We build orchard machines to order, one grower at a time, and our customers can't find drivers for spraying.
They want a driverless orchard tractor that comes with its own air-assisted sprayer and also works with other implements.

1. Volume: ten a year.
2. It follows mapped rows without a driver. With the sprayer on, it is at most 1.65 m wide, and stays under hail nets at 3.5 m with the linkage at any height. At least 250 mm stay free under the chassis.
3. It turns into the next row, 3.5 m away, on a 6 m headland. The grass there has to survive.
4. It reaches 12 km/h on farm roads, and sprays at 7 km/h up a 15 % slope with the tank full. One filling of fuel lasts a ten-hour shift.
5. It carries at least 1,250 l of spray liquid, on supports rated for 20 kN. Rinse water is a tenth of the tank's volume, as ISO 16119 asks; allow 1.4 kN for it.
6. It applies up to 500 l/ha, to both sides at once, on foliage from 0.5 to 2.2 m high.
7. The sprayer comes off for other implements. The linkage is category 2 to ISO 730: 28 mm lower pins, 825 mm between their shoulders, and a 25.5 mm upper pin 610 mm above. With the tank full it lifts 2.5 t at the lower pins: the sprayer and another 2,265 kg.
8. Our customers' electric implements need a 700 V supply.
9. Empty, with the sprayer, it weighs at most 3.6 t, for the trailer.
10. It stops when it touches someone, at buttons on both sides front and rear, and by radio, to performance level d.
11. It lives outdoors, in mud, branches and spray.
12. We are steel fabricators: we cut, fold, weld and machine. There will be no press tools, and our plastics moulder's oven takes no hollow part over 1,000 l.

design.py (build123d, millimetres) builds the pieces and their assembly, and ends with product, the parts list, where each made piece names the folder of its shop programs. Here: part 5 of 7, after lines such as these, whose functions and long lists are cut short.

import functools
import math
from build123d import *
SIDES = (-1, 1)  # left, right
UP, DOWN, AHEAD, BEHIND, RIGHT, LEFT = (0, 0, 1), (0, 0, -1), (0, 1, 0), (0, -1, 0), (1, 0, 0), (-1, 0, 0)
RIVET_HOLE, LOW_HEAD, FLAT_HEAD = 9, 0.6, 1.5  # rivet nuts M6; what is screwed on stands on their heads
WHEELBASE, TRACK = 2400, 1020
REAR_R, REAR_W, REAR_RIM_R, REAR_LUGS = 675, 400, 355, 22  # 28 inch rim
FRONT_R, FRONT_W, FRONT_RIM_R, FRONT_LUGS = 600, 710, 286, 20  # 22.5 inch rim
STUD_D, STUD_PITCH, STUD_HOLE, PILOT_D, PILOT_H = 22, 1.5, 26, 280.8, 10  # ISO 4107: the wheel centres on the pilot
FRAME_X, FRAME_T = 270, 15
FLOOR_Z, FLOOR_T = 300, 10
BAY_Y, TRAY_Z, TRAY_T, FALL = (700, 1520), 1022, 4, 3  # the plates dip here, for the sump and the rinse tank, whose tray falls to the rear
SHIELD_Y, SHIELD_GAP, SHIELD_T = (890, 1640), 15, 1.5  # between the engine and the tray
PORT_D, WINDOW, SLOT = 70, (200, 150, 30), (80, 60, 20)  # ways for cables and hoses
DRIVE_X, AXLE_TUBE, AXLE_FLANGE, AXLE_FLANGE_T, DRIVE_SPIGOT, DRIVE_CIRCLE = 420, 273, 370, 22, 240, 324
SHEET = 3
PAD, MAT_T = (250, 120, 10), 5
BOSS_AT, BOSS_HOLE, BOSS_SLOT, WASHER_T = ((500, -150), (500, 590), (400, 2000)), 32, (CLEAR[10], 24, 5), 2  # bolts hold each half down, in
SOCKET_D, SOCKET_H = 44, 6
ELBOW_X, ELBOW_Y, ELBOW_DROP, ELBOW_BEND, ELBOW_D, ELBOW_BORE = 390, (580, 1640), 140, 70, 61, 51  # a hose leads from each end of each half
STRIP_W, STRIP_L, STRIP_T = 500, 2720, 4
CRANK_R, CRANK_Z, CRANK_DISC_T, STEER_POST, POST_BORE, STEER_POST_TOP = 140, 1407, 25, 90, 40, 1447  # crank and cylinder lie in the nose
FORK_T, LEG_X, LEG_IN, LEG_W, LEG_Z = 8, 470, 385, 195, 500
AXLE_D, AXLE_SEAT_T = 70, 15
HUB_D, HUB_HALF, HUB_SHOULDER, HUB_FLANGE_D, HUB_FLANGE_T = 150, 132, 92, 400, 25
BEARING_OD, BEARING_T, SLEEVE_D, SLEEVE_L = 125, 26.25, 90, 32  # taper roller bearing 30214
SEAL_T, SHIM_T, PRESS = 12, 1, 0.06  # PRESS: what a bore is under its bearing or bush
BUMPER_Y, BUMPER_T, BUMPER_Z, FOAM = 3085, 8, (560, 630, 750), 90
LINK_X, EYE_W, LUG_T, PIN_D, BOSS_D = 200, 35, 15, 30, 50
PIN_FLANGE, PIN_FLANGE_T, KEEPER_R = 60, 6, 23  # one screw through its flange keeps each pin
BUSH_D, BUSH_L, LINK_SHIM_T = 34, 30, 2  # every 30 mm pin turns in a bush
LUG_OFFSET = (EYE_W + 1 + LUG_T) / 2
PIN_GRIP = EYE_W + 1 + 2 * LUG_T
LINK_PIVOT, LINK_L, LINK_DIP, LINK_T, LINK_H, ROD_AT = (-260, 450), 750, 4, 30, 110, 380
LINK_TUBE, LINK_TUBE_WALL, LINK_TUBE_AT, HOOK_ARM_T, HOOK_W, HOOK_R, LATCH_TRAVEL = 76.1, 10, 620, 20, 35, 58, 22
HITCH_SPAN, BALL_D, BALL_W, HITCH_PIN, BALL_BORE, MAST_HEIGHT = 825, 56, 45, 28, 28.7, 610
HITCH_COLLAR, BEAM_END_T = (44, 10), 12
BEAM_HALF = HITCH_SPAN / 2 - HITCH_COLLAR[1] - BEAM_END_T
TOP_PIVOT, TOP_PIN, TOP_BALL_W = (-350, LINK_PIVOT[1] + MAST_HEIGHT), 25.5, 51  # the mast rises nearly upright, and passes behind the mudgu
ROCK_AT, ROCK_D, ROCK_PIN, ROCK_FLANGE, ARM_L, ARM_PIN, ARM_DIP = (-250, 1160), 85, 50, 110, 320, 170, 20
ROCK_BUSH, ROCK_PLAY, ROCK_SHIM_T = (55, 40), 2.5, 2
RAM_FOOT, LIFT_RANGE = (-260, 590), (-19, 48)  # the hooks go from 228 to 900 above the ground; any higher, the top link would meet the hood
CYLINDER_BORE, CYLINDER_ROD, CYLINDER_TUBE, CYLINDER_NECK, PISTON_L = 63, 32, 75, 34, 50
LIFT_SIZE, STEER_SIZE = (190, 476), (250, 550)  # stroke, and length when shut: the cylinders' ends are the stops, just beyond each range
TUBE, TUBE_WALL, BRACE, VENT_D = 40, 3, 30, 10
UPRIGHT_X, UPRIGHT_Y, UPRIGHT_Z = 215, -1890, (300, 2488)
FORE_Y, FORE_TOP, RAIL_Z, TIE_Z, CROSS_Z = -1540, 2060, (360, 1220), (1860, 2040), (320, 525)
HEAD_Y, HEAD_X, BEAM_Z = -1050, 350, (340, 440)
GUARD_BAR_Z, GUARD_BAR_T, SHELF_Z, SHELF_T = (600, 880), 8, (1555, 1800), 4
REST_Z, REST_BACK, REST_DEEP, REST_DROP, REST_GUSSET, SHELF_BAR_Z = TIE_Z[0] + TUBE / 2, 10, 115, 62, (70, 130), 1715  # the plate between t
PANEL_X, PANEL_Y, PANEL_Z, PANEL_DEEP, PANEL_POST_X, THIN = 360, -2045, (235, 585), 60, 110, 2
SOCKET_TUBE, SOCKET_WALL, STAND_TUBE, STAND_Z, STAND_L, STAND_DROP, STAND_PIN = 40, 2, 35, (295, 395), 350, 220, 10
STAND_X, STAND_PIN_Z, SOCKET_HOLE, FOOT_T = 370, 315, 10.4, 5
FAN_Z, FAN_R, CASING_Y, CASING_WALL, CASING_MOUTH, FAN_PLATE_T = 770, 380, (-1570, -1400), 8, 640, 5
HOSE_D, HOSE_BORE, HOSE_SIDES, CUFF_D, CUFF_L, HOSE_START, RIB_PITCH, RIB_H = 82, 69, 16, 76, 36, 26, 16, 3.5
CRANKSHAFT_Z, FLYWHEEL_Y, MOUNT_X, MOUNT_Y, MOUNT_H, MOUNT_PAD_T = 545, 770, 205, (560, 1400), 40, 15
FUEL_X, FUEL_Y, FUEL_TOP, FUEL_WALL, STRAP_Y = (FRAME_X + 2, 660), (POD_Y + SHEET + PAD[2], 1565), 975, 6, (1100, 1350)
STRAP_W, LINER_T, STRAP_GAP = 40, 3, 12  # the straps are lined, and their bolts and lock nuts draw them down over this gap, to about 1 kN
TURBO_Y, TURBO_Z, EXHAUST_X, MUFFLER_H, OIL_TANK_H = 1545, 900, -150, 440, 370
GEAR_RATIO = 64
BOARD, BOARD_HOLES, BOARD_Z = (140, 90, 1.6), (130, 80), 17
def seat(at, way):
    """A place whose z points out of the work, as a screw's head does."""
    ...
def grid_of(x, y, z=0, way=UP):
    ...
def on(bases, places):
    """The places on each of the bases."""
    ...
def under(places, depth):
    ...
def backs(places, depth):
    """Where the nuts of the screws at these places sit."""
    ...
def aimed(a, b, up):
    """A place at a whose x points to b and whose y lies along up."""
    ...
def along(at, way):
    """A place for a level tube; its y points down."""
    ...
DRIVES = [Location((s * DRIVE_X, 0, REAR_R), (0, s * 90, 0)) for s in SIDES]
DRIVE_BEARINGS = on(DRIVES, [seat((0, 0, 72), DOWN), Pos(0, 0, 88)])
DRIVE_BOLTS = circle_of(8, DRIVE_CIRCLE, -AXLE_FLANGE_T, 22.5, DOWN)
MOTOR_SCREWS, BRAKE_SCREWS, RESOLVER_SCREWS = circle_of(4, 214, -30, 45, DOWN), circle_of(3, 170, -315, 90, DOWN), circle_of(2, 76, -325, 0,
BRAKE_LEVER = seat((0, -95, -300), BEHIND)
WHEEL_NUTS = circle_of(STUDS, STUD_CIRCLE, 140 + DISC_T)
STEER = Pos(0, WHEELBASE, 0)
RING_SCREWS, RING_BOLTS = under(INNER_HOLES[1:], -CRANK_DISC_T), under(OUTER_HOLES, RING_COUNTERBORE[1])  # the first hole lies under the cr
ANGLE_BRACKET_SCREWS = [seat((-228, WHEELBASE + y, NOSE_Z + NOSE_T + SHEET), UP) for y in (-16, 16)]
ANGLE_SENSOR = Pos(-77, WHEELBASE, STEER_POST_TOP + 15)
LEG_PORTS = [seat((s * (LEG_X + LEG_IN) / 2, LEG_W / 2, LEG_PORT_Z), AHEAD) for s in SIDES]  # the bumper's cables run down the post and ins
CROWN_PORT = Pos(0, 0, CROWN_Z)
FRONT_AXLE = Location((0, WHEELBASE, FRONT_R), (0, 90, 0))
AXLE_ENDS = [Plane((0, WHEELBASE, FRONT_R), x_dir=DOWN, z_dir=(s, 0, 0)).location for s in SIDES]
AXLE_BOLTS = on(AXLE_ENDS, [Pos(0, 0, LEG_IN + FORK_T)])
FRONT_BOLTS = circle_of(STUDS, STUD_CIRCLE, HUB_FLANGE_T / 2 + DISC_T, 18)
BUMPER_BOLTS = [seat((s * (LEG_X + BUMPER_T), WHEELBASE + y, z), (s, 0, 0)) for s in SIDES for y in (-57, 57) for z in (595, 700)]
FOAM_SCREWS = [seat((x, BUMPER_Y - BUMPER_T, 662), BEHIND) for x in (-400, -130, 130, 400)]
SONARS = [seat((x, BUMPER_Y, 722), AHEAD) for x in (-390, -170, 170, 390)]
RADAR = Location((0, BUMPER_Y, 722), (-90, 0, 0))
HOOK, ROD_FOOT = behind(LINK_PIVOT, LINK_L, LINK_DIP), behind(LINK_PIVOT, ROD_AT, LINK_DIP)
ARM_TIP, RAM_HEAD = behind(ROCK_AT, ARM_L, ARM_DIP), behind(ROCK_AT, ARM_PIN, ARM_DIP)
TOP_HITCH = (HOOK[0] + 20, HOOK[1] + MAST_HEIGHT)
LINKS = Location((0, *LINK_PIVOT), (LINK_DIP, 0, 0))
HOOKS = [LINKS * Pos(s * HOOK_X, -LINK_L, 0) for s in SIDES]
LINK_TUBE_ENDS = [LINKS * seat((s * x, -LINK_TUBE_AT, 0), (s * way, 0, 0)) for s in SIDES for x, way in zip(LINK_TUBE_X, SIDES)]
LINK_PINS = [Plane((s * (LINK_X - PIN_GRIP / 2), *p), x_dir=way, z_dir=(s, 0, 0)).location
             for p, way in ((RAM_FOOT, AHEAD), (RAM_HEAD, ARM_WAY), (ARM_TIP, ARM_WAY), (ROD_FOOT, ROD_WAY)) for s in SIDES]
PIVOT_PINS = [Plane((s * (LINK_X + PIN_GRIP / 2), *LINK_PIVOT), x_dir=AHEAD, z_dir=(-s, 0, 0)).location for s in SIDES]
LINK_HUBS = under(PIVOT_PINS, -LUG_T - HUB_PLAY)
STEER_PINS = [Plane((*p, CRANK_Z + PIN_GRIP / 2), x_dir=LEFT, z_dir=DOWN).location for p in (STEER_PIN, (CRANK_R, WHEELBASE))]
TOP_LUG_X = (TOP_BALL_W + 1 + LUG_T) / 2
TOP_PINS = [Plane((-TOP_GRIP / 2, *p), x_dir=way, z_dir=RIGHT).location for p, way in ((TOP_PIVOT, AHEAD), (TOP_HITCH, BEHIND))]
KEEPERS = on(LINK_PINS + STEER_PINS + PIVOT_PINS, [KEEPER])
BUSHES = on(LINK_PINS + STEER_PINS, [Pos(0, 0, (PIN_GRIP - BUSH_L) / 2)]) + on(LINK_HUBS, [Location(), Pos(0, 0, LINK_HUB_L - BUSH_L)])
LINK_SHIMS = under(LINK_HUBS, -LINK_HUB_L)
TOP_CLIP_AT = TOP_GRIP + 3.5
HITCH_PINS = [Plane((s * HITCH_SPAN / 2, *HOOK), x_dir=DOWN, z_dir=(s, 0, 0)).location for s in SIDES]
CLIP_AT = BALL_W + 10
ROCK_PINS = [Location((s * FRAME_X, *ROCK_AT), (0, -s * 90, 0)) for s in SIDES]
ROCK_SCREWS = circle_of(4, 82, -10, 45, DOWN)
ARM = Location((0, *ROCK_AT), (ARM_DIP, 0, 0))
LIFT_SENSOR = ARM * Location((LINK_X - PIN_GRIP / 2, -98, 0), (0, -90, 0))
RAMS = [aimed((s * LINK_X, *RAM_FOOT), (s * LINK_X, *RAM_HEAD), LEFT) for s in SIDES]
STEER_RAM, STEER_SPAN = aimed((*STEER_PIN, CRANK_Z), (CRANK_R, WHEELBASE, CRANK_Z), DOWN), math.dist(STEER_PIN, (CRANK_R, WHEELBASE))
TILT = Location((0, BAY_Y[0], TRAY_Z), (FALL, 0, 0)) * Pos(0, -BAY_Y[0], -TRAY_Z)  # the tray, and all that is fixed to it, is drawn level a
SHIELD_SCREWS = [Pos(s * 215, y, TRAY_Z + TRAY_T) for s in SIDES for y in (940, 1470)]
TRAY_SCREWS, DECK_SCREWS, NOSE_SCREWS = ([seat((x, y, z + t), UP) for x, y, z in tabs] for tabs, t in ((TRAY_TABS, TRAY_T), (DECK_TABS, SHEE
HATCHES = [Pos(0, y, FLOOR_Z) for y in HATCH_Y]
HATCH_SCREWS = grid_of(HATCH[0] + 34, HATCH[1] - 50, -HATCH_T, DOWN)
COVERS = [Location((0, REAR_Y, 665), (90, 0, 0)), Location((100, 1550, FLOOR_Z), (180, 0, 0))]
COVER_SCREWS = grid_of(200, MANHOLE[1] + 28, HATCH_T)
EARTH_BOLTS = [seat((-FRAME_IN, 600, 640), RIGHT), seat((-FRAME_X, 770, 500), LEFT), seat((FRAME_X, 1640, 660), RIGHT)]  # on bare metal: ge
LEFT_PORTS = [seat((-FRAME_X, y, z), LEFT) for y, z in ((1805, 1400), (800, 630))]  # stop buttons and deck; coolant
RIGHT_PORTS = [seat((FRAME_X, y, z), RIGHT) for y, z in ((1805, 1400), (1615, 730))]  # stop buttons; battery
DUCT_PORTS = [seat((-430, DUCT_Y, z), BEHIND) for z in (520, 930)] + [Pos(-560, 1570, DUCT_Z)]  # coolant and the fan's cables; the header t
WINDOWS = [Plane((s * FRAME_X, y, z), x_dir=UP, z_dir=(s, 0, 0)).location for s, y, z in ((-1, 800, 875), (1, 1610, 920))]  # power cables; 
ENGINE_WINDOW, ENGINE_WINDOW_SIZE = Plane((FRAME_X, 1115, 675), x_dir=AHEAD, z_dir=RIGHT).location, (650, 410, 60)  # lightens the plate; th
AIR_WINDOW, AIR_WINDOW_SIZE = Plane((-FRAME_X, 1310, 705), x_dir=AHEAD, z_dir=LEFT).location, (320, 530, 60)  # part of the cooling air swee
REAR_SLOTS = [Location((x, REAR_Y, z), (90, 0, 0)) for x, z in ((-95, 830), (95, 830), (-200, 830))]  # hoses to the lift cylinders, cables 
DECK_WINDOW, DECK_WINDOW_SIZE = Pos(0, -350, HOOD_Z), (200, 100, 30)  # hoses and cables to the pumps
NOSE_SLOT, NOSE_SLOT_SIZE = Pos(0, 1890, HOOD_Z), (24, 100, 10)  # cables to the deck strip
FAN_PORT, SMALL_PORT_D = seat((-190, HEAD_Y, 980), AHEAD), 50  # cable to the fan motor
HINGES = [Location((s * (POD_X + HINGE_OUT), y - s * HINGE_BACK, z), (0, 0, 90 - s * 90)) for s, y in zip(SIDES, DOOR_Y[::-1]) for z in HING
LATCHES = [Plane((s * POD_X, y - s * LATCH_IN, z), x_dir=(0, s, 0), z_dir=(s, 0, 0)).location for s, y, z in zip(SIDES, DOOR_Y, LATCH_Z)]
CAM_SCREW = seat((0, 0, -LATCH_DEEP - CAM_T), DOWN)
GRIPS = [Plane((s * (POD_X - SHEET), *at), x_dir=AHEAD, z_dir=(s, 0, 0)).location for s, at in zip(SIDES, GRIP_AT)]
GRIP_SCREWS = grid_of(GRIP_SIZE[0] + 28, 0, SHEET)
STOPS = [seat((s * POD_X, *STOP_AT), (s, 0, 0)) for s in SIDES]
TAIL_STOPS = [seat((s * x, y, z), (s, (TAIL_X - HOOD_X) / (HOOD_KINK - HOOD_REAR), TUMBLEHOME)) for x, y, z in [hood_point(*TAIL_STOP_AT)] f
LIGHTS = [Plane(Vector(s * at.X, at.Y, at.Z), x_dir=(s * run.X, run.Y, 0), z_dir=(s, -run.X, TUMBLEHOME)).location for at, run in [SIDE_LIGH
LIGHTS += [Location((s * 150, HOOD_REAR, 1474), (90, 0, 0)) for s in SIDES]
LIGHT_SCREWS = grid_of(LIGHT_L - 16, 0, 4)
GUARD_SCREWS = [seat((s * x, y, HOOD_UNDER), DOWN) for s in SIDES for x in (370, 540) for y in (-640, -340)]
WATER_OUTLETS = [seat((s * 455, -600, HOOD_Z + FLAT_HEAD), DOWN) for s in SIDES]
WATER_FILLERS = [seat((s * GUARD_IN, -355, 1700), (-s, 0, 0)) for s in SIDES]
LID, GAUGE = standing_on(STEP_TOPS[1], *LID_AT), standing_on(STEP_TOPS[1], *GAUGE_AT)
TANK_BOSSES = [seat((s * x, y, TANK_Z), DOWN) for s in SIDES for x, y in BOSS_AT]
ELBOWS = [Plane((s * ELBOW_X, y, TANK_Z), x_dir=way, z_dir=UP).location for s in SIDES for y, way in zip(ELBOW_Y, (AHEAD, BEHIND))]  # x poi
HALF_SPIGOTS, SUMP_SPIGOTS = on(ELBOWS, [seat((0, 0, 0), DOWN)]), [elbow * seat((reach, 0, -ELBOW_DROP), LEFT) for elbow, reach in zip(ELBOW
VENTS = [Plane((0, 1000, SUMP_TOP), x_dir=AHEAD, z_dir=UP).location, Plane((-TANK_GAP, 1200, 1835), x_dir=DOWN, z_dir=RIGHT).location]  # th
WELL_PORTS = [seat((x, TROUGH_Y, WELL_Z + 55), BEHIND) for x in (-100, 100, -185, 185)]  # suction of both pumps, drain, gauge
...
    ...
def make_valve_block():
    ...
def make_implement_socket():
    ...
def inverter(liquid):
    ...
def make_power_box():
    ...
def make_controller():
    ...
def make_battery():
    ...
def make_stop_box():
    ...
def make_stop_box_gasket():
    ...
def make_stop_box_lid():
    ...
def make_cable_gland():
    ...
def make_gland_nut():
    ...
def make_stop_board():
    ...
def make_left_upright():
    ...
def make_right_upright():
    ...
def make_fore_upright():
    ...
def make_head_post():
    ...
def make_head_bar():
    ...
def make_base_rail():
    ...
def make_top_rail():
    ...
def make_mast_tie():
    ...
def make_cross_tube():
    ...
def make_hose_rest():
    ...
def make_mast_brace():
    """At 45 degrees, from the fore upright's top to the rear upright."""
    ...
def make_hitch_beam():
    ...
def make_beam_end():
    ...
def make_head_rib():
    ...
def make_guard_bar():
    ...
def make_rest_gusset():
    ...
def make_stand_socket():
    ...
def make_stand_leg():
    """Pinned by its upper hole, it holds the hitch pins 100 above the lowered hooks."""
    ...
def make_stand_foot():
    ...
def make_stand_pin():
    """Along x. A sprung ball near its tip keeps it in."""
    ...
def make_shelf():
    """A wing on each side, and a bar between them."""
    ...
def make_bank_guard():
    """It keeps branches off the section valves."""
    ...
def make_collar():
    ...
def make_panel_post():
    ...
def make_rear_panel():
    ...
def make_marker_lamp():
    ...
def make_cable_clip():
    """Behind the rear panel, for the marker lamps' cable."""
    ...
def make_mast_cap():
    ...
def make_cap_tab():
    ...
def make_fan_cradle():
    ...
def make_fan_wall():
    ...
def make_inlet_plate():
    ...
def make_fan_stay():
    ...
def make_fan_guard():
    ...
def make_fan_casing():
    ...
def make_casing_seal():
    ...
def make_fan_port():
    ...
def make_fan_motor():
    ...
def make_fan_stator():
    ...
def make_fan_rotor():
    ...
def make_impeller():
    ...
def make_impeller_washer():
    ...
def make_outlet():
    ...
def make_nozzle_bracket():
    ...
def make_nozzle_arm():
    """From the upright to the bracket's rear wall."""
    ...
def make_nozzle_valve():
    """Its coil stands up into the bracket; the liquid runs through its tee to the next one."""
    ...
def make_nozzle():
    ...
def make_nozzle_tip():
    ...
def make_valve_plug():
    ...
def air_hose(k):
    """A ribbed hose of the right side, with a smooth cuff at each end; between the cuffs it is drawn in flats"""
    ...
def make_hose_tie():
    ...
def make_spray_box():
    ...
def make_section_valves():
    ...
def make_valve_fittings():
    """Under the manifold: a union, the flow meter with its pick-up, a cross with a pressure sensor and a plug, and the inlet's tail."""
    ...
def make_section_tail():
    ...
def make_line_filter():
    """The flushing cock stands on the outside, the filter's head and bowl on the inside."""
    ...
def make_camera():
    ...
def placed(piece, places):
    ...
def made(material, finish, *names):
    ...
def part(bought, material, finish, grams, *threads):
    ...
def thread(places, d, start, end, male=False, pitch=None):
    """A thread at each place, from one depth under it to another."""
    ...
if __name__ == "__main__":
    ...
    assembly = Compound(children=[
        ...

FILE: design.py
        *placed(make_belly_hatch(), HATCHES),  # Belly hatch
        *placed(make_service_cover(), COVERS),  # Service cover
        *placed(button_screw(8, 12), on(HATCHES, HATCH_SCREWS) + on(COVERS, COVER_SCREWS)),  # Hatch screw
        *placed(hex_bolt(8, 12), EARTH_BOLTS),  # Earth bolt
        *placed(grommet(PORT_D, FRAME_T), LEFT_PORTS + RIGHT_PORTS + REAR_PORTS),  # Frame grommet
        *placed(grommet(PORT_D, SHEET), DUCT_PORTS),  # Duct grommet
        *placed(edge_trim(WINDOW, FRAME_T), WINDOWS),  # Window trim
        *placed(edge_trim(SLOT, FRAME_T), REAR_SLOTS),  # Slot trim
        ENGINE_WINDOW * edge_trim(ENGINE_WINDOW_SIZE, FRAME_T),  # Engine window trim-1
        AIR_WINDOW * edge_trim(AIR_WINDOW_SIZE, FRAME_T),  # Air window trim-1
        DECK_WINDOW * edge_trim(DECK_WINDOW_SIZE, SHEET),  # Deck trim-1
        NOSE_SLOT * edge_trim(NOSE_SLOT_SIZE, SHEET),  # Nose trim-1

        Location() * make_left_door(),  # Left door-1
        Location() * make_right_door(),  # Right door-1
        *placed(make_hinge_knuckle(), HINGES),  # Hinge knuckle
        *placed(make_hinge_leaf(), HINGES),  # Hinge leaf
        *placed(make_hinge_pin(), HINGES),  # Hinge pin
        *placed(make_latch_housing(), LATCHES),  # Latch housing
        *placed(make_latch_handle(), LATCHES),  # Latch handle
        *placed(make_latch_nut(), LATCHES),  # Latch nut
        *placed(make_latch_cam(), LATCHES),  # Latch cam
        *placed(hex_bolt(6, 10), on(LATCHES, [CAM_SCREW])),  # Cam screw
        *placed(make_door_grip(), GRIPS),  # Door grip
        *placed(tapping_screw(4.2, 13), on(GRIPS, GRIP_SCREWS)),  # Grip screw
        *placed(make_stop_button(), STOPS + TAIL_STOPS),  # Stop button
        *placed(make_stop_head(), STOPS + TAIL_STOPS),  # Stop head
        *placed(make_stop_nut(), STOPS + TAIL_STOPS),  # Stop nut
        Location() * make_deck(),  # Deck-1
        Location() * make_left_hood_side(),  # Left hood side-1
        Location() * make_right_hood_side(),  # Right hood side-1
        Location() * make_fascia(),  # Fascia-1
        Location() * make_tank_stop(),  # Tank stop-1
        Location() * make_rear_post(),  # Rear post-1
        Location() * make_middle_post(),  # Middle post-1
        Location() * make_nose_top(),  # Nose top-1
        Location() * make_left_cheek(),  # Left cheek-1
        Location() * make_right_cheek(),  # Right cheek-1
        Location() * make_front_post(),  # Front post-1
        *placed(button_screw(8, 12), DECK_SCREWS + NOSE_SCREWS),  # Deck screw
        *placed(make_light_strip(), LIGHTS),  # Light strip
        *placed(button_screw(4, 14), on(LIGHTS, LIGHT_SCREWS)),  # Light screw
        *placed(lock_nut(4), backs(on(LIGHTS, LIGHT_SCREWS), 4 + SHEET)),  # Light nut
        Location() * make_left_mudguard(),  # Left mudguard-1
        Location() * make_right_mudguard(),  # Right mudguard-1
        *placed(rivet_nut(13, FLAT_HEAD, 19.5, 6), PLASTIC_NUTS),  # Wall nut
        *placed(button_screw(6, 25), GUARD_SCREWS),  # Mudguard screw
        *placed(make_filler(), WATER_FILLERS),  # Water filler

        TILT * make_tank_tray(),  # Tank tray-1
        TILT * make_sump_mat(),  # Sump mat-1
        *placed(button_screw(8, 12), on(TILT, TRAY_SCREWS)),  # Tray screw
        TILT * make_heat_shield(),  # Heat shield-1
        *placed(make_shield_spacer(), on(TILT, under(SHIELD_SCREWS, TRAY_T + SHIELD_GAP))),  # Shield spacer
        *placed(button_screw(6, 30), on(TILT, SHIELD_SCREWS)),  # Shield screw
        *placed(nut(6), on(TILT, backs(SHIELD_SCREWS, TRAY_T + SHIELD_GAP + SHIELD_T))),  # Shield nut
        *placed(make_tank_pad(), DECK_PADS + STRIP_PADS + [RINSE_PAD]),  # Tank pad
        Location() * make_rinse_tank(),  # Rinse tank-1
        RINSE_OUTLET * make_rinse_outlet(),  # Rinse outlet-1
        Location() * make_sump(),  # Sump-1
        *placed(make_tank_spigot(), SUMP_SPIGOTS + HALF_SPIGOTS),  # Tank spigot
        *placed(make_tank_elbow(), ELBOWS[::2]),  # Tank elbow
        *placed(make_long_elbow(), ELBOWS[1::2]),  # Long elbow
        *placed(worm_clamp(ELBOW_D), under(SUMP_SPIGOTS + HALF_SPIGOTS, -28)),  # Elbow clamp
        *placed(make_vent_elbow(), VENTS),  # Vent elbow
        Location() * make_left_tank(),  # Left tank-1
        Location() * make_right_tank(),  # Right tank-1
        *placed(make_tank_boss(), TANK_BOSSES),  # Tank boss
        *placed(plain_ring(20, 10.5, WASHER_T), under(TANK_BOSSES, -PAD[2] - SHEET)),  # Tank washer
        *placed(hex_bolt(10, 25), under(TANK_BOSSES, -PAD[2] - SHEET - WASHER_T)),  # Tank bolt
        LID * make_tank_lid(),  # Tank lid-1
        *placed(make_breather(), [BREATHER, RINSE_VENT]),  # Breather
        *placed(make_tank_socket(), SUMP_PORTS + HALF_PORTS[0] + HALF_PORTS[1] + [GAUGE] + WATER_OUTLETS + [RINSE_INLET]),  # Tank socket
        *placed(make_hose_tail(), under([*WELL_PORTS[:2], RELIEF_PORT, WATER_OUTLETS[0], RINSE_INLET], -SOCKET_H)),  # Hose tail
        *placed(make_ball_cock(), under([WELL_PORTS[2], WATER_OUTLETS[1]], -SOCKET_H)),  # Ball cock
        WELL_PORTS[3] * Pos(0, 0, SOCKET_H) * make_depth_gauge(),  # Depth gauge-1
        *placed(make_agitator(), under(JETS, -SOCKET_H)),  # Agitator
        *placed(make_rinse_nozzle(), under(RINSERS, -SOCKET_H)),  # Rinse nozzle
        GAUGE * Pos(0, 0, SOCKET_H) * make_level_sensor(),  # Level sensor-1
        STRIP * make_deck_strip(),  # Deck strip-1
        *placed(button_screw(10, 20), STRIP_SCREWS),  # Strip screw
        *placed(make_antenna(), ANTENNAS),  # Antenna
        STOP_AERIAL * make_stop_aerial(),  # Stop aerial-1
        *placed(button_screw(6, 12), on(ANTENNAS, ANTENNA_SCREWS) + on([BEACON, STOP_AERIAL], BEACON_SCREWS)),  # Antenna screw
        *placed(make_strip_plug(), STRIP_PLUGS),  # Strip plug
        *placed(make_work_lamp(), LAMPS),  # Work lamp
        *placed(grommet(LAMP_PORT_D, STRIP_T), LAMP_PORTS),  # Lamp grommet
        *placed(button_screw(8, 16), on(LAMPS, [seat((0, 0, -STRIP_T), DOWN)])),  # Lamp screw
        BEACON * make_beacon(),  # Beacon-1
        BEACON * Pos(0, -25, 40) * make_beacon_lens(),  # Beacon lens-1
        LIDAR * make_lidar(),  # Lidar-1
        LIDAR * make_lidar_window(),  # Lidar window-1
        MODEM * make_modem(),  # Modem-1
        MODEM_AERIAL * make_modem_aerial(),  # Modem aerial-1
        MODEM_AERIAL * seat((0, 0, -STRIP_T), DOWN) * nut(8),  # Aerial nut-1
        *placed(button_screw(5, 12), on(LIDAR, LIDAR_SCREWS) + on(MODEM, MODEM_SCREWS)),  # Sensor screw
        COWL * make_radio_cowl(),  # Radio cowl-1
        *placed(tapping_screw(4.8, 16), on(COWL, COWL_SCREWS)),  # Cowl screw
        *placed(make_spray_pump(), PUMPS),  # Spray pump
        *placed(make_pump_union(), on(PUMPS, [PUMP_TOWER])),  # Pump union
        *placed(make_pump_valve(), on(PUMPS, [PUMP_TOWER])),  # Pump valve
        *placed(make_red_lever(), on(PUMPS, [PUMP_COCK])),  # Pump cock
        REGULATOR * make_regulator(),  # Regulator-1
        REGULATOR * REGULATOR_KNOB * make_red_knob(),  # Regulator knob-1
        JET_VALVE * make_jet_valve(),  # Jet valve-1
        JET_VALVE * Location((0, 28, 34), (-90, 0, 0)) * make_red_knob(),  # Jet valve knob-1
        *placed(hex_bolt(8, 16), on(PUMPS, PUMP_SCREWS) + on(REGULATOR, REGULATOR_SCREWS) + on(JET_VALVE, JET_VALVE_SCREWS)),  # Pump bolt

        *placed(make_gear_spindle(), DRIVES),  # Gear spindle
        *placed(make_gear_hub(), DRIVES),  # Gear hub
        *placed(make_sun_shaft(), DRIVES),  # Sun shaft
        *placed(make_drive_cone(), DRIVE_BEARINGS),  # Drive bearing cone
        *placed(make_drive_cup(), DRIVE_BEARINGS),  # Drive bearing cup
        *placed(hex_bolt(16, 45), on(DRIVES, DRIVE_BOLTS)),  # Drive bolt
        *placed(make_wheel_motor(), DRIVES),  # Wheel motor
        *placed(make_wheel_stator(), DRIVES),  # Wheel stator
        *placed(make_wheel_rotor(), DRIVES),  # Wheel rotor
        *placed(cap_screw(10, 35), on(DRIVES, MOTOR_SCREWS)),  # Motor screw
        *placed(make_brake(), DRIVES),  # Brake
        *placed(make_brake_disc(), DRIVES),  # Brake disc
        *placed(make_brake_lever(), on(DRIVES, [BRAKE_LEVER])),  # Brake lever
        *placed(cap_screw(8, 85), on(DRIVES, BRAKE_SCREWS)),  # Brake screw
        *placed(make_resolver(), DRIVES),  # Resolver
        *placed(cap_screw(4, 12), on(DRIVES, RESOLVER_SCREWS)),  # Resolver screw
        *placed(make_rear_rim(), DRIVES),  # Rear rim
        *placed(make_rear_tyre(), [Pos(s * TRACK / 2, 0, REAR_R) for s in SIDES]),  # Rear tyre
        *placed(wheel_fastener(0), on(DRIVES, WHEEL_NUTS)),  # Wheel nut

        STEER * make_outer_ring(),  # Slewing outer ring-1
        STEER * make_inner_ring(),  # Slewing inner ring-1
        *placed(cap_screw(12, 45), on(STEER, RING_BOLTS)),  # Ring bolt
        *placed(cap_screw(12, 80), on(STEER, RING_SCREWS)),  # Ring screw
        STEER * make_crank_disc(),  # Crank disc-1
        STEER * make_steering_post(),  # Steering post-1
        *placed(make_crank_plate(), [STEER * Pos(0, 0, CRANK_Z + s * LUG_OFFSET) for s in SIDES]),  # Crank plate
        STEER * Pos(0, 0, CRANK_Z + PIN_GRIP / 2) * make_angle_magnet(),  # Angle magnet-1
        ANGLE_SENSOR * make_angle_sensor(),  # Angle sensor-1
        Location() * make_angle_bracket(),  # Angle bracket-1
        *placed(cap_screw(4, 10), on(ANGLE_SENSOR, grid_of(26, 0, SHEET))),  # Angle screw
        *placed(cap_screw(6, 16), ANGLE_BRACKET_SCREWS),  # Bracket screw
        STEER_RAM * cylinder_barrel(STEER_SIZE[0]),  # Steering barrel-1
        STEER_RAM * Pos(STEER_SPAN, 0, 0) * cylinder_rod(STEER_SIZE[1]),  # Steering piston-1
        STEER * make_fork_band(),  # Fork band-1
        *placed(make_leg_pad(), [STEER * Rot(0, 0, 90 - s * 90) for s in SIDES]),  # Leg pad
        STEER * make_fork_arch(),  # Fork arch-1
        STEER * Pos(0, (FORK_T - LEG_W) / 2, 0) * make_fork_web(),  # Fork web-1
        STEER * Pos(0, (LEG_W - FORK_T) / 2, 0) * make_ported_web(),  # Ported web-1
        *placed(grommet(LAMP_PORT_D, FORK_T), on(STEER, LEG_PORTS + [CROWN_PORT])),  # Fork grommet
        STEER * make_crown_ring(),  # Crown ring-1
        *placed(make_axle_seat(), AXLE_ENDS),  # Axle seat
        FRONT_AXLE * make_front_axle(),  # Front axle-1
        *placed(hex_bolt(20, 45), AXLE_BOLTS),  # Axle bolt
        *placed(make_axle_spacer(), AXLE_ENDS),  # Axle spacer
        *placed(make_hub_shim(), on(AXLE_ENDS, [Pos(0, 0, LEG_IN - AXLE_SEAT_T - SHIM_T)])),  # Hub shim
        *placed(make_seal_sleeve(), on(AXLE_ENDS, [Pos(0, 0, HUB_SHOULDER + BEARING_T)])),  # Seal sleeve
        *placed(make_hub_cone(), on(AXLE_ENDS, [Pos(0, 0, HUB_SHOULDER)])),  # Hub bearing cone
        *placed(make_hub_cup(), on(AXLE_ENDS, [Pos(0, 0, HUB_SHOULDER)])),  # Hub bearing cup
        *placed(make_hub_seal(), on(AXLE_ENDS, [Pos(0, 0, HUB_HALF - 1 - SEAL_T)])),  # Hub seal
        FRONT_AXLE * make_front_hub(),  # Front hub-1
        FRONT_AXLE * make_hub_flange(),  # Hub flange-1
        FRONT_AXLE * make_front_rim(),  # Front rim-1
        Pos(0, WHEELBASE, FRONT_R) * make_front_tyre(),  # Front tyre-1
        *placed(wheel_fastener(40), on(FRONT_AXLE, FRONT_BOLTS)),  # Wheel bolt
        Location() * make_bumper(),  # Bumper-1
        *placed(hex_bolt(12, 35), BUMPER_BOLTS),  # Bumper bolt
        Location() * make_safety_edge(),  # Safety edge-1
        *placed(button_screw(8, 20), FOAM_SCREWS),  # Edge screw
        *placed(make_sonar(), SONARS),  # Sonar
        RADAR * make_radar(),  # Radar-1
        *placed(button_screw(6, 16), on(RADAR, grid_of(80, 0, -BUMPER_T, DOWN))),  # Radar screw

        Location((0, *ROCK_AT), (0, 90, 0)) * make_rock_tube(),  # Rock tube-1
        *placed(make_rock_bush(), on(ROCK_PINS, [Pos(0, 0, FRAME_T + ROCK_PLAY)])),  # Rock bush
        *placed(plain_ring(62, ROCK_PIN + 0.1, ROCK_SHIM_T), on(ROCK_PINS, [Pos(0, 0, FRAME_T + ROCK_PLAY - ROCK_SHIM_T)])),  # Rock shim
        *placed(make_lift_arm(), [ARM * Pos(s * LINK_X + t * LUG_OFFSET, 0, 0) for s in SIDES for t in SIDES]),  # Lift arm
        *placed(make_rock_pin(), ROCK_PINS),  # Rock pin
        *placed(hex_bolt(10, 25), on(ROCK_PINS, ROCK_SCREWS)),  # Rock bolt

        LIFT_SENSOR * make_lift_sensor(),  # Lift sensor-1
        *placed(cap_screw(6, 16), on(LIFT_SENSOR, grid_of(44, 0, 4))),  # Lift sensor screw
        *placed(cylinder_barrel(LIFT_SIZE[0]), RAMS),  # Lift barrel
        *placed(cylinder_rod(LIFT_SIZE[1]), on(RAMS, [Pos(math.dist(RAM_FOOT, RAM_HEAD), 0, 0)])),  # Lift piston
        *placed(make_lift_rod(), [aimed((s * LINK_X, *ARM_TIP), (s * LINK_X, *ROD_FOOT), LEFT) for s in SIDES]),  # Lift rod
        *placed(make_lower_link(), [LINKS * Pos(s * LINK_X, 0, 0) for s in SIDES]),  # Lower link
        *placed(make_link_hub(), LINK_HUBS),  # Link hub
        *placed(make_link_boss(), [LINKS * Location((s * LINK_X, -ROD_AT, 0), (0, 90, 0)) for s in SIDES]),  # Link boss
        *placed(make_link_tube(), [LINKS * Location((0, -LINK_TUBE_AT, 0), (0, s * 90, 0)) for s in SIDES]),  # Link tube
        *placed(make_tube_plug(), LINK_TUBE_ENDS),  # Tube plug
        *placed(make_hook_arm(), HOOKS),  # Hook arm
        *placed(make_quick_hook(), HOOKS),  # Quick hook
        *placed(make_hook_latch(), HOOKS),  # Hook latch
        *placed(make_hitch_ball(), HOOKS),  # Hitch ball
        aimed((0, *TOP_PIVOT), (0, *TOP_HITCH), LEFT) * make_top_link(),  # Top link-1
        *placed(make_link_pin(), LINK_PINS + STEER_PINS),  # Link pin
        *placed(make_pivot_pin(), PIVOT_PINS),  # Pivot pin
        *placed(plain_ring(BUSH_D + PRESS, PIN_D + 0.03, BUSH_L), BUSHES),  # Pivot bush
        *placed(plain_ring(42, PIN_D + 0.1, LINK_SHIM_T), LINK_SHIMS),  # Link shim
        *placed(make_top_pin(), TOP_PINS),  # Top pin
        *placed(cap_screw(6, 16), KEEPERS),  # Keeper screw
        *placed(spring_clip(HITCH_PIN), on(HITCH_PINS, [Pos(0, 0, CLIP_AT)])),  # Spring clip
        *placed(spring_clip(TOP_PIN - 0.1), on(TOP_PINS, [Pos(0, 0, TOP_CLIP_AT)])),  # Top clip

        Location() * make_engine(),  # Engine-1
        Location() * make_generator(),  # Generator-1
        *placed(hex_bolt(10, 35), on(FLYWHEEL, GENERATOR_BOLTS)),  # Generator bolt
        *placed(make_engine_mount(), MOUNTS),  # Engine mount
        *placed(lock_nut(12), on(MOUNTS, [Pos(0, 0, MOUNT_H + 14)])),  # Mount nut
        RADIATOR * make_radiator(),  # Radiator-1
        RADIATOR * make_cooler_seal(),  # Cooler seal-1
        HEADER * make_header_tank(),  # Header tank-1
        OIL_TANK * make_oil_tank(),  # Oil tank-1
        *placed(hex_bolt(8, 20), on(MUFFLER, MUFFLER_BOLTS) + on(OIL_TANK, OIL_TANK_BOLTS)),  # Floor bolt
        OIL_PUMP * make_oil_pump(),  # Oil pump-1
        *placed(cap_screw(10, 25), on(OIL_PUMP, OIL_PUMP_BOLTS)),  # Oil pump screw
        VALVE_BLOCK * make_valve_block(),  # Valve block-1
        *placed(hex_bolt(8, 30), on(VALVE_BLOCK, VALVE_BLOCK_BOLTS)),  # Valve block bolt
        *placed(make_implement_socket(), SOCKETS),  # Implement socket
        *placed(cap_screw(6, 16), on(SOCKETS, SOCKET_SCREWS)),  # Socket screw
        *placed(inverter(liquid=True), INVERTERS),  # Inverter
        *placed(cap_screw(8, 20), on(INVERTERS, INVERTER_SCREWS)),  # Inverter screw
        POWER_BOX * make_power_box(),  # Power box-1
        MUFFLER * make_exhaust_filter(),  # Exhaust filter-1
        BATTERY * make_battery(),  # Battery-1
        *placed(hex_bolt(8, 16), on(POWER_BOX, POWER_BOX_SCREWS) + on(RADIATOR, RADIATOR_BOLTS) + on(BATTERY, BATTERY_SCREWS) + on([CLEANER, OIL_FILLER], WALL_SCREWS)),  # Tub bolt
        COMPUTER * make_controller(),  # Navigation computer-1
        SAFETY * make_controller(),  # Safety controller-1
        STOP_BOX * make_stop_box(),  # Stop box-1
        *placed(button_screw(6, 10), on([COMPUTER, SAFETY, HEADER], BOX_SCREWS)),  # Box screw
        *placed(tapping_screw(4.8, 13), on(STOP_BOX, BOX_SCREWS)),  # Stop box screw
        STOP_BOX * Pos(0, 0, BOARD_Z) * make_stop_board(),  # Stop board-1
        *placed(tapping_screw(2.9, 9.5), on(STOP_BOX, BOARD_SCREWS)),  # Board screw
        *placed(make_cable_gland(), on(STOP_BOX, GLANDS)),  # Cable gland
        *placed(make_gland_nut(), backs(on(STOP_BOX, GLANDS), 4)),  # Gland nut
        STOP_BOX * make_stop_box_gasket(),  # Stop box gasket-1
        STOP_BOX * make_stop_box_lid(),  # Stop box lid-1
        *placed(tapping_screw(4.2, 16), on(STOP_BOX, STOP_LID_SCREWS)),  # Lid screw
        CLEANER * make_air_cleaner(),  # Air cleaner-1
        OIL_FILLER * make_oil_filler(),  # Oil filler-1
        FUEL_FILTER * make_fuel_filter(),  # Fuel filter-1
        *placed(hex_bolt(8, 20), on(FUEL_FILTER, FILTER_SCREWS)),  # Filter bolt
        FUEL_PAD * make_tank_pad(),  # Fuel pad-1
        Location() * make_fuel_tank(),  # Fuel tank-1
        FILLER * make_filler(),  # Fuel filler-1
        FUEL_PICKUP * make_fuel_pickup(),  # Fuel pickup-1
        *placed(make_fuel_strap(), [Pos(0, y, 0) for y in STRAP_Y]),  # Fuel strap
        *placed(make_strap_liner(), [Pos(0, y, 0) for y in STRAP_Y]),  # Strap liner
        *placed(hex_bolt(6, 16), STRAP_SCREWS),  # Strap bolt
        *placed(hex_bolt(6, 35), STRAP_FOOT_SCREWS),  # Tension bolt
        *placed(lock_nut(6), backs(STRAP_FOOT_SCREWS, 2 * SHEET + STRAP_GAP)),  # Strap nut

        UPRIGHTS[0] * make_left_upright(),  # Left upright-1
        UPRIGHTS[1] * make_right_upright(),  # Right upright-1
        *placed(make_fore_upright(), FORE_UPRIGHTS),  # Fore upright
        *placed(make_head_post(), HEAD_POSTS),  # Head post
        along((-HEAD_X - TUBE / 2, HEAD_Y + TUBE / 2, RAIL_Z[1]), RIGHT) * make_head_bar(),  # Head bar-1
        *placed(make_base_rail(), BASE_RAILS),  # Base rail
        *placed(make_top_rail(), TOP_RAILS),  # Top rail
        *placed(make_mast_tie(), [along((s * UPRIGHT_X, UPRIGHT_Y + TUBE / 2, z), AHEAD) for s in SIDES for z in TIE_Z]),  # Mast tie
        *placed(make_cross_tube(), CROSS_TUBES),  # Cross tube
        Location() * make_hose_rest(),  # Hose rest-1
        *placed(make_mast_brace(), [Location((s * UPRIGHT_X, FORE_Y, FORE_TOP), (45, 0, 0)) for s in SIDES]),  # Mast brace
        along((-BEAM_HALF, HEAD_Y + 40, sum(BEAM_Z) / 2), RIGHT) * make_hitch_beam(),  # Hitch beam-1
        *placed(make_beam_end(), [Pos(s * (BEAM_HALF + BEAM_END_T / 2), 0, 0) for s in SIDES]),  # Beam end
        *placed(make_hitch_pin(), HITCH_PINS),  # Hitch pin
        *placed(make_head_rib(), [Pos(s * TOP_LUG_X, 0, 0) for s in SIDES]),  # Head rib
        *placed(make_guard_bar(), [Location((0, 0, z), (0, 90 - s * 90, 0)) for s in SIDES for z in GUARD_BAR_Z]),  # Guard bar
        *placed(make_rest_gusset(), [Location((0, 0, REST_Z + SHELF_T / 2), (0, 90 - s * 90, 0)) for s in SIDES]),  # Rest gusset
        *placed(make_stand_socket(), under(STANDS, -STAND_Z[0])),  # Stand socket
        *placed(make_stand_leg(), under(STANDS, FOOT_T - STAND_Z[0])),  # Stand leg
        *placed(make_stand_foot(), under(STANDS, FOOT_T - STAND_Z[0])),  # Stand foot
        *placed(make_stand_pin(), under(STANDS, -STAND_PIN_Z)),  # Stand pin
        Location() * make_shelf(),  # Shelf-1
        *placed(make_collar(), COLLARS),  # Collar
        *placed(make_nozzle_arm(), NOZZLE_ARMS),  # Nozzle arm
        *placed(make_nozzle_bracket(), BRACKETS),  # Nozzle bracket
        *placed(make_panel_post(), PANEL_SCREWS),  # Panel post
        Location() * make_rear_panel(),  # Rear panel-1
        *placed(button_screw(8, 16), PANEL_SCREWS),  # Panel screw
        *placed(make_marker_lamp(), MARKERS),  # Marker lamp
        *placed(lock_nut(8), backs(MARKERS, THIN)),  # Marker nut
        *placed(make_cable_clip(), PANEL_CLIPS),  # Cable clip
        *placed(button_screw(6, 12), PANEL_CLIPS),  # Clip screw
        *placed(lock_nut(6), backs(PANEL_CLIPS, THIN + 1.5)),  # Clip nut
        Location() * make_mast_cap(),  # Mast cap-1
        *placed(make_cap_tab(), CAP_SCREWS),  # Cap tab
        *placed(button_screw(6, 20), CAP_SCREWS),  # Cap screw
        *placed(make_fan_cradle(), [Location((0, -1310, 0), (0, 0, 90 - s * 90)) for s in SIDES]),  # Fan cradle
        *placed(hex_bolt(6, 20), CRADLE_SCREWS),  # Cradle bolt
        *placed(rivet_nut(9.9, LOW_HEAD, 14.5), TUBE_NUTS),  # Tube nut

        Location() * make_fan_wall(),  # Fan wall-1
        FAN_PORT * grommet(SMALL_PORT_D, FAN_PLATE_T),  # Fan grommet-1
        FAN_INVERTER * inverter(liquid=False),  # Fan inverter-1
        *placed(cap_screw(8, 25), on(FAN_INVERTER, INVERTER_SCREWS)),  # Fan inverter screw
        *placed(lock_nut(8), backs(on(FAN_INVERTER, INVERTER_SCREWS), 10 + FAN_PLATE_T)),  # Fan inverter nut
        FAN * make_inlet_plate(),  # Inlet plate-1
        *placed(make_fan_stay(), on(FAN, STAYS)),  # Fan stay
        *placed(hex_bolt(10, 20), on(FAN, STAY_BOLTS)),  # Stay bolt
        FAN * make_fan_guard(),  # Fan guard-1
        *placed(button_screw(6, 10), on(FAN, DRUM_SCREWS)),  # Guard screw
        FAN * make_fan_casing(),  # Fan casing-1
        FAN * make_casing_seal(),  # Casing seal-1
        *placed(make_fan_port(), on(FAN, PORTS)),  # Fan port
        *placed(button_screw(6, 25), on(FAN, CASING_SCREWS)),  # Casing screw
        FAN * make_fan_motor(),  # Fan motor-1
        FAN * make_fan_stator(),  # Fan stator-1
        FAN * make_fan_rotor(),  # Fan rotor-1
        *placed(hex_bolt(12, 20), on(FAN, FAN_MOTOR_BOLTS)),  # Fan motor bolt
        FAN * make_impeller(),  # Impeller-1
        FAN * Pos(0, 0, 95) * make_impeller_washer(),  # Impeller washer-1
        FAN * Pos(0, 0, 100) * hex_bolt(12, 30),  # Impeller bolt-1

        *placed(make_outlet(), COLLARS),  # Outlet
        *placed(tapping_screw(4.8, 13), on(COLLARS, [COLLAR_SCREW])),  # Collar screw
        *placed(make_nozzle_valve(), VALVES),  # Nozzle valve
        *placed(make_nozzle(), VALVES),  # Nozzle
        *placed(make_nozzle_tip(), VALVES),  # Nozzle tip
        *placed(make_valve_plug(), VALVE_PLUGS),  # Valve plug
        *placed(button_screw(6, 12), on(BRACKETS, [VALVE_SCREW])),  # Valve screw
        Location() * mirrored(air_hose(0)),  # Left hose A-1
        Location() * mirrored(air_hose(1)),  # Left hose B-1
        Location() * mirrored(air_hose(2)),  # Left hose C-1
        Location() * mirrored(air_hose(3)),  # Left hose D-1
        Location() * mirrored(air_hose(4)),  # Left hose E-1
        Location() * mirrored(air_hose(5)),  # Left hose F-1
        Location() * mirrored(air_hose(6)),  # Left hose G-1
        Location() * mirrored(air_hose(7)),  # Left hose H-1
        Location() * air_hose(0),  # Right hose A-1
        Location() * air_hose(1),  # Right hose B-1
        Location() * air_hose(2),  # Right hose C-1
        Location() * air_hose(3),  # Right hose D-1
        Location() * air_hose(4),  # Right hose E-1
        Location() * air_hose(5),  # Right hose F-1
        Location() * air_hose(6),  # Right hose G-1
        Location() * air_hose(7),  # Right hose H-1
        *placed(worm_clamp(CUFF_D), HOSE_CLAMPS),  # Hose clamp
        *placed(make_hose_tie(), HOSE_TIES),  # Hose tie
        SPRAY_BOX * make_spray_box(),  # Spray box-1
        SECTION_VALVES * make_section_valves(),  # Section valves-1
        SECTION_VALVES * BANK_INLET * make_valve_fittings(),  # Valve fittings-1
        *placed(make_section_tail(), on(SECTION_VALVES, SECTION_TAILS)),  # Section tail
        SECTION_VALVES * make_bank_guard(),  # Bank guard-1
        LINE_FILTER * make_line_filter(),  # Line filter-1
        LINE_FILTER * FILTER_COCK * make_red_lever(),  # Filter cock-1
        *placed(button_screw(6, 16), on([SPRAY_BOX, SECTION_VALVES, LINE_FILTER], SHELF_SCREWS)),  # Shelf screw
        *placed(make_camera(), CAMERAS),  # Camera
        *placed(button_screw(6, 20), on(CAMERAS, CAMERA_SCREWS)),  # Camera screw
    ])

    STEEL, MILD, PIN_STEEL = "structural steel S355", "mild steel S235", "alloy steel 42CrMo4"
    BLACK, ANTHRACITE, GREY, GALVANISED, YELLOW = "#1e1e20 paint", "#3d464d paint", "#8f8f86 paint", "zinc steel", "#f2cf55 plastic"
    GEARBOX = f"planetary wheel gearbox {GEAR_RATIO}:1, 8 kN m, with taper roller hub bearings and face seal"
    MOTOR = "permanent-magnet traction motor 700 V, 25 kW, 60 N m rated, 115 N m peak, liquid-cooled, with thermal protector"
    FAN_MOTOR = "permanent-magnet motor 700 V, 15 kW, 2,900 rpm, flange 215, with thermal protector"
    BRAKE = "spring-applied brake 125 N m, 24 V 55 W, with hand release"
    RING = "crossed roller slewing ring 210 x 380 x 40, sealed, 16 holes for M12 in each ring"
    STEER_CYLINDER, LIFT_CYLINDER = (f"hydraulic cylinder {CYLINDER_BORE}/{CYLINDER_ROD} x {stroke}, {shut} shut, eyes bored 34 for bushes, 210 bar" for stroke, shut in (STEER_SIZE, LIFT_SIZE))
    QUICK_HOOK = "weld-on quick hook, category 2, with sprung latch"
    REAR_WHEEL, FRONT_WHEEL = "tractor wheel, tyre 400/80 R28 on rim W13, ten holes on 335", "flotation wheel, tyre 710/45 R22.5 on rim AG24, ten holes on 335"
    HUB_BEARING = "tapered wheel bearing 70 x 125 x 26.25, series 302"
    STOP = "sealed emergency stop switch 22 mm, red mushroom head, two break contacts"
    PUMP, REGULATOR_UNIT, STRAINER = "electric diaphragm spray pump 24 V 600 W, 25 l/min at 10 bar, with strainer, three-way cock, internal relief valve set to 12 bar and thermal protector", "pressure regulator 10 bar with relief port, filter and self-sealing quick coupling", "line filter 80 mesh, with flushing cock"
    FLASHER, PULSE_VALVE, JET_COCK = "warning beacon 24 V 10 W with sounder", "pulse-width nozzle valve 24 V 7 W, shut without current, with flat-fan nozzle", "three-way ball valve with two triple outlets"
    LASER, VALVE_BANK = "lidar 24 V 7 W, 360 degrees, on a stem", "section valve bank 24 V with flow meter and pressure sensor"
    DOOR_LATCH = "quarter-turn latch M22 x 18 with lockable T handle and detent"
    HOSES = [(f"{side} hose {letter}", k) for side in ("Left", "Right") for k, letter in enumerate("ABCDEFGH")]
    HERE = [Location()]

    pieces = {
        **made(STEEL, BLACK, "Left frame plate", "Right frame plate", "Floor", "Rear plate", "Front wall", "Nose floor", "Nose wall", "Bulkhead", "Tray bearer", "Tank peg", "Steering lug", "Frame tab", "Outrigger", "Mount pad", "Axle tube",
               "Axle flange", "Link lug", "Ram lug", "Pivot lug", "Top lug", "Crank disc", "Steering post", "Crank plate", "Front hub", "Hub flange", "Axle spacer", "Rock seat", "Rock tube", "Lift arm", "Lower link", "Link hub", "Link boss", "Link tube", "Hook arm"),
        **made(MILD, BLACK, "Left tub", "Right tub", "Door tab", "Filter bracket", "Cooler duct", "Tank tray", "Belly hatch", "Service cover"),
        **made(MILD, GREY, "Left flank", "Right flank", "Left corner", "Right corner", "Left door", "Right door"),
        **made(MILD, ANTHRACITE, "Deck", "Left hood side", "Right hood side", "Fascia", "Tank stop", "Rear post", "Middle post", "Nose top", "Left cheek", "Right cheek", "Front post", "Bank guard"),
        **made(STEEL, ANTHRACITE, "Fork band", "Leg pad", "Fork arch", "Fork web", "Ported web", "Crown ring", "Axle seat", "Bumper"),
        **made(MILD, "zinc steel", "Angle bracket", "Fuel strap", "Impeller washer"),
        **made(PIN_STEEL, "zinc steel", "Front axle", "Rock pin", "Top pin"),
        **made(PIN_STEEL, "chrome", "Link pin", "Pivot pin"),
        **made("stainless steel 304", "stainless steel", "Seal sleeve", "Fan guard", "Heat shield", "Shield spacer"),
        **made(MILD, GALVANISED, "Left upright", "Right upright", "Fore upright", "Head post", "Head bar", "Base rail", "Top rail", "Mast tie", "Cross tube", "Hose rest", "Mast brace",
               "Guard bar", "Rest gusset", "Stand socket", "Stand leg", "Stand foot", "Shelf", "Collar", "Nozzle arm", "Nozzle bracket", "Panel post", "Rear panel", "Fan cradle", "Fan wall", "Inlet plate", "Fan stay"),
        **made(STEEL, GALVANISED, "Hitch beam", "Beam end", "Hitch pin", "Head rib"),
        **made(MILD, "white paint", "Mast cap", "Cap tab"),
        **made("aluminium 5052-H32", "#d9dade paint", "Deck strip", "Stop box lid"),
        **made("HDPE", YELLOW, "Left tank", "Right tank"),
        **made("HDPE", "#e6c619 plastic", "Fan casing"),
        **made("HDPE", "#30343c plastic", "Left mudguard", "Right mudguard"),
        **made("HDPE", "black plastic", "Sump", "Rinse tank", "Fuel tank", "Fan port"),
        **made("PA12", "black plastic", "Outlet"),
        **made("PA12", "#8f8f86 plastic", "Door grip", "Stop box"),
        **made("PA12", "white plastic", "Radio cowl"),
        **made("rubber EPDM", "black rubber", "Tank pad", "Fuel pad", "Sump mat", "Stop box gasket"),
        **made("FR4", "green plastic", "Stop board"),

        "Engine": part("diesel engine 2.9 l, four cylinders, turbocharged, water-cooled charge air, lagged manifold, Stage V, 55 kW, 300 N m", "cast iron", "#55595c paint", 240000, thread(on(FLYWHEEL, GENERATOR_BOLTS), 10, 15, 41)),
        "Generator": part("permanent-magnet generator 700 V, 55 kW, liquid-cooled, SAE 4 with coupling", "steel and copper", "aluminium", 105000),  # flywheel, coupling and rotor aren't drawn
        "Engine mount": part("rubber buffer 75 x 40, two studs M12", "rubber NR", "black rubber", 450, thread(HERE, 12, 0, 14, True), thread(HERE, 12, -MOUNT_H, -MOUNT_H - 30, True)),
        "Radiator": part("cooling pack 70 kW with chaff screen, one water circuit for the engine and one with a pump for the drives, with reversing fan 24 V 1.5 kW", "aluminium", "aluminium", 30000, thread(RADIATOR_BOLTS, 8, SHEET, SHEET + 18)),
        "Cooler seal": part("self-adhesive foam tape 12 x 8", "foam", "black foam", 25),
        "Header tank": part("coolant header tank 2 l, two chambers with pressure caps", "PP", "white plastic", 700, thread(BOX_SCREWS, 6, SHEET, 20)),
        "Air cleaner": part("air cleaner 5 inch, 4 m3/min", "PP", "black plastic", 1800, thread(WALL_SCREWS, 8, SHEET, 20)),
        "Oil filler": part("remote engine oil filler with flexible dipstick", "aluminium", "aluminium", 600, thread(WALL_SCREWS, 8, SHEET, 20)),
        "Fuel filter": part("diesel filter with water separator", "aluminium", "aluminium", 1100, thread(FILTER_SCREWS, 8, 5, 21)),
        "Strap liner": part("rubber strip 30 x 3, cut to length", "rubber NBR", "black rubber", 100),
        "Exhaust filter": part("exhaust silencer with particulate filter, 55 kW, in an insulating jacket", "stainless steel 304", "stainless steel", 22000, thread(MUFFLER_BOLTS, 8, FLOOR_T, FLOOR_T + 16)),
        **{name: part("spin-weld filler neck 60 with vented cap", "HDPE", "black plastic", 140) for name in ("Fuel filler", "Water filler")},
        "Fuel pickup": part("spin-weld fuel pickup 32 with dip tube, strainer and return", "HDPE", "black plastic", 110),
        "Oil tank": part("hydraulic reservoir 45 l with filler, level glass and spin-on return filter", "steel", "#55595c paint", 24000, thread(OIL_TANK_BOLTS, 8, FLOOR_T, FLOOR_T + 16), thread(on(Pos(0, 0, OIL_TANK_H), OIL_PUMP_BOLTS), 10, 12, 28)),
        "Oil pump": part("vertical motor-pump unit 700 V, 35 kW, liquid-cooled, with thermal protector and submerged pump, 85 l/min at 210 bar", "steel", "#55595c paint", 58000),
        "Valve block": part("valve block, four proportional sections 24 V with relief and load-holding valves", "steel", "zinc steel", 24000, thread(VALVE_BLOCK_BOLTS, 8, FRAME_T, FRAME_T + 18)),
        "Implement socket": part("implement socket with plug, 700 V 80 A and ISO 11783", "PA6-GF30", "black plastic", 600),
        "Inverter": part("inverter 700 V, 100 A, liquid-cooled, with safe torque off", "aluminium", "aluminium", 7500),
        "Fan inverter": part("inverter 700 V, 32 A, air-cooled, with safe torque off", "aluminium", "aluminium", 6000),
        "Power box": part("power distribution box 700 V: rectifier, contactors with mirror contacts, fuses, precharge, braking resistor, insulation monitor, 24 V 4 kW converter", "aluminium", "aluminium", 19000, thread(POWER_BOX_SCREWS, 8, SHEET, 20)),
        "Battery": part("starter battery 24 V 28 Ah AGM in a steel case, with isolator and 200 A fuse", "steel and lead", "black plastic", 23000, thread(BATTERY_SCREWS, 8, SHEET, 20)),
        "Navigation computer": part("vehicle computer 24 V 60 W with two RTK receivers and three CAN ports", "aluminium", "aluminium", 1900, thread(BOX_SCREWS, 6, SHEET, 20)),
        "Safety controller": part("two-channel safety controller 24 V 15 W, PL d, with pulse-tested inputs and radio stop receiver", "aluminium", "yellow paint", 1500, thread(BOX_SCREWS, 6, SHEET, 20)),

        "Gear spindle": part(GEARBOX, "ductile iron", BLACK, 43000, thread(DRIVE_BOLTS, 16, AXLE_FLANGE_T, AXLE_FLANGE_T + 25), thread(MOTOR_SCREWS, 10, 15, 39)),
        "Gear hub": part(GEARBOX, "ductile iron", BLACK, 48000, thread(WHEEL_NUTS, STUD_D, 4, -34, True, STUD_PITCH)),
        "Sun shaft": part(GEARBOX, "steel", "ground steel", 3000),
        "Drive bearing cone": part(GEARBOX, "bearing steel 100Cr6", "ground steel", 5600),
        "Drive bearing cup": part(GEARBOX, "bearing steel 100Cr6", "ground steel", 2400),
        "Wheel motor": part(MOTOR, "aluminium", "aluminium", 9000, thread(BRAKE_SCREWS, 8, 70, 88)),
        "Wheel stator": part(MOTOR, "steel and copper", "copper", 15000),
        "Wheel rotor": part(MOTOR, "steel", "ground steel", 11500),
        "Brake": part(BRAKE, "steel", "zinc steel", 12000, thread(RESOLVER_SCREWS, 4, 4, 16), thread([BRAKE_LEVER], 8, 0, 14)),
        "Brake lever": part(BRAKE, "steel", "red paint", 90, thread(HERE, 8, 0, 12, True)),
        "Brake disc": part(BRAKE, "steel", "blackened steel", 1200),
        "Resolver": part("hollow-shaft resolver, size 21, in its cap", "aluminium", "aluminium", 320),
        "Rear rim": part(REAR_WHEEL, "steel", "#0fa558 paint", 62000),
        "Rear tyre": part(REAR_WHEEL, "rubber NR", "#2e2723 rubber", 85000),
        "Front rim": part(FRONT_WHEEL, "steel", BLACK, 68000),
        "Front tyre": part(FRONT_WHEEL, "rubber NR", "#2b2b2c rubber", 110000),
        "Wheel nut": part("flanged wheel nut M22 x 1.5, class 10, DIN 74361", "steel", "blackened steel", 150, thread(HERE, STUD_D, 0, -27, pitch=STUD_PITCH)),
        "Wheel bolt": part("flanged wheel bolt M22 x 1.5 x 40, class 10.9", "steel", "blackened steel", 340, thread(HERE, STUD_D, 3, 40, True, STUD_PITCH)),
        "Hub bearing cone": part(HUB_BEARING, "bearing steel 100Cr6", "ground steel", 838),
        "Hub bearing cup": part(HUB_BEARING, "bearing steel 100Cr6", "ground steel", 412),
        "Hub seal": part("rotary shaft seal 90 x 125 x 12, type AS, NBR", "rubber NBR", "black rubber", 80),
        "Hub shim": part("shim ring 70 x 90 x 1, steel, DIN 988", "steel", "steel", 20),
        "Slewing outer ring": part(RING, "steel", "ground steel", 11900),
        "Slewing inner ring": part(RING, "steel", "ground steel", 9400),
        "Angle sensor": part("two-channel off-axis absolute angle sensor 24 V, CAN", "PA6-GF30", "black plastic", 90, thread(grid_of(26, 0), 4, 0, 10)),
        "Angle magnet": part("magnetic code ring 90 x 110 x 7 for an angle sensor", "stainless steel 304", "stainless steel", 170),
        "Steering barrel": part(STEER_CYLINDER, "steel", BLACK, 6640),
        "Steering piston": part(STEER_CYLINDER, "steel, hard chromed", "chrome", 4405),
        "Lift barrel": part(LIFT_CYLINDER, "steel", BLACK, 6000),
        "Lift piston": part(LIFT_CYLINDER, "steel, hard chromed", "chrome", 3960),
        "Lift rod": part("adjustable lift rod, category 2, eye and fork for 30 mm pins", "steel", BLACK, 6800, thread([seat((math.dist(ARM_TIP, ROD_FOOT) - KEEPER_R, s * PIN_GRIP / 2, 0), (0, s, 0)) for s in SIDES], 6, 0, LUG_T)),
        "Top link": part("top link, category 2, ISO 730", "steel", BLACK, 7500),
        "Rock bush": part("self-lubricating bronze bush 50 x 55 x 40", "phosphor bronze", "bronze", 145),
        "Pivot bush": part("wrapped composite bush 30 x 34 x 30, PTFE-lined, 140 MPa", "steel", "bronze", 45),
        "Rock shim": part("shim ring 50 x 62 x 2, steel, DIN 988", "steel", "steel", 16),
        "Link shim": part("shim ring 30 x 42 x 2, steel, DIN 988", "steel", "steel", 11),
        "Lift sensor": part("inclination sensor 24 V, CAN", "PA6-GF30", "black plastic", 80),
        "Quick hook": part(QUICK_HOOK, "steel", BLACK, 2070),
        "Hook latch": part(QUICK_HOOK, "steel", "zinc steel", 120),
        "Hitch ball": part("lower link ball 56 x 45, bore 28.7, category 2, ISO 730", "steel", "zinc steel", 450),
        "Tube plug": part("ribbed rubber plug, for tube dia. 76.1 x 10", "rubber EPDM", "black rubber", 36),
        "Spring clip": part("R-clip 6 mm, for 26 to 32 mm pin, DIN11024, zinc-plated", "spring steel", "zinc steel", 62),
        "Top clip": part("R-clip 6 mm, for 20 to 26 mm pin, DIN11024, zinc-plated", "spring steel", "zinc steel", 60),
        "Stand pin": part("detent pin 10 x 40 with knob", "stainless steel 304", "stainless steel", 75),
        "Cable clip": part("P-clip 6 mm for M6, DIN 3016", "stainless steel 304", "stainless steel", 5),
        "Strip plug": {**part("square blanking plug for a 20 mm hole, 4 mm panel", "rubber EPDM", "black rubber", 4), "flexible": True},

        "Tube nut": part("blind rivet nut M6, reduced head, sheet 0.5-3, steel", "steel", "zinc steel", 3.4, thread(HERE, 6, 7.4, 13.9)),
        "Wall nut": part("blind rivet nut M6, flat head, closed end, sealed under its head, for plastic walls 6 to 8, steel", "steel", "zinc steel", 7, thread(HERE, 6, 11.5, 18)),
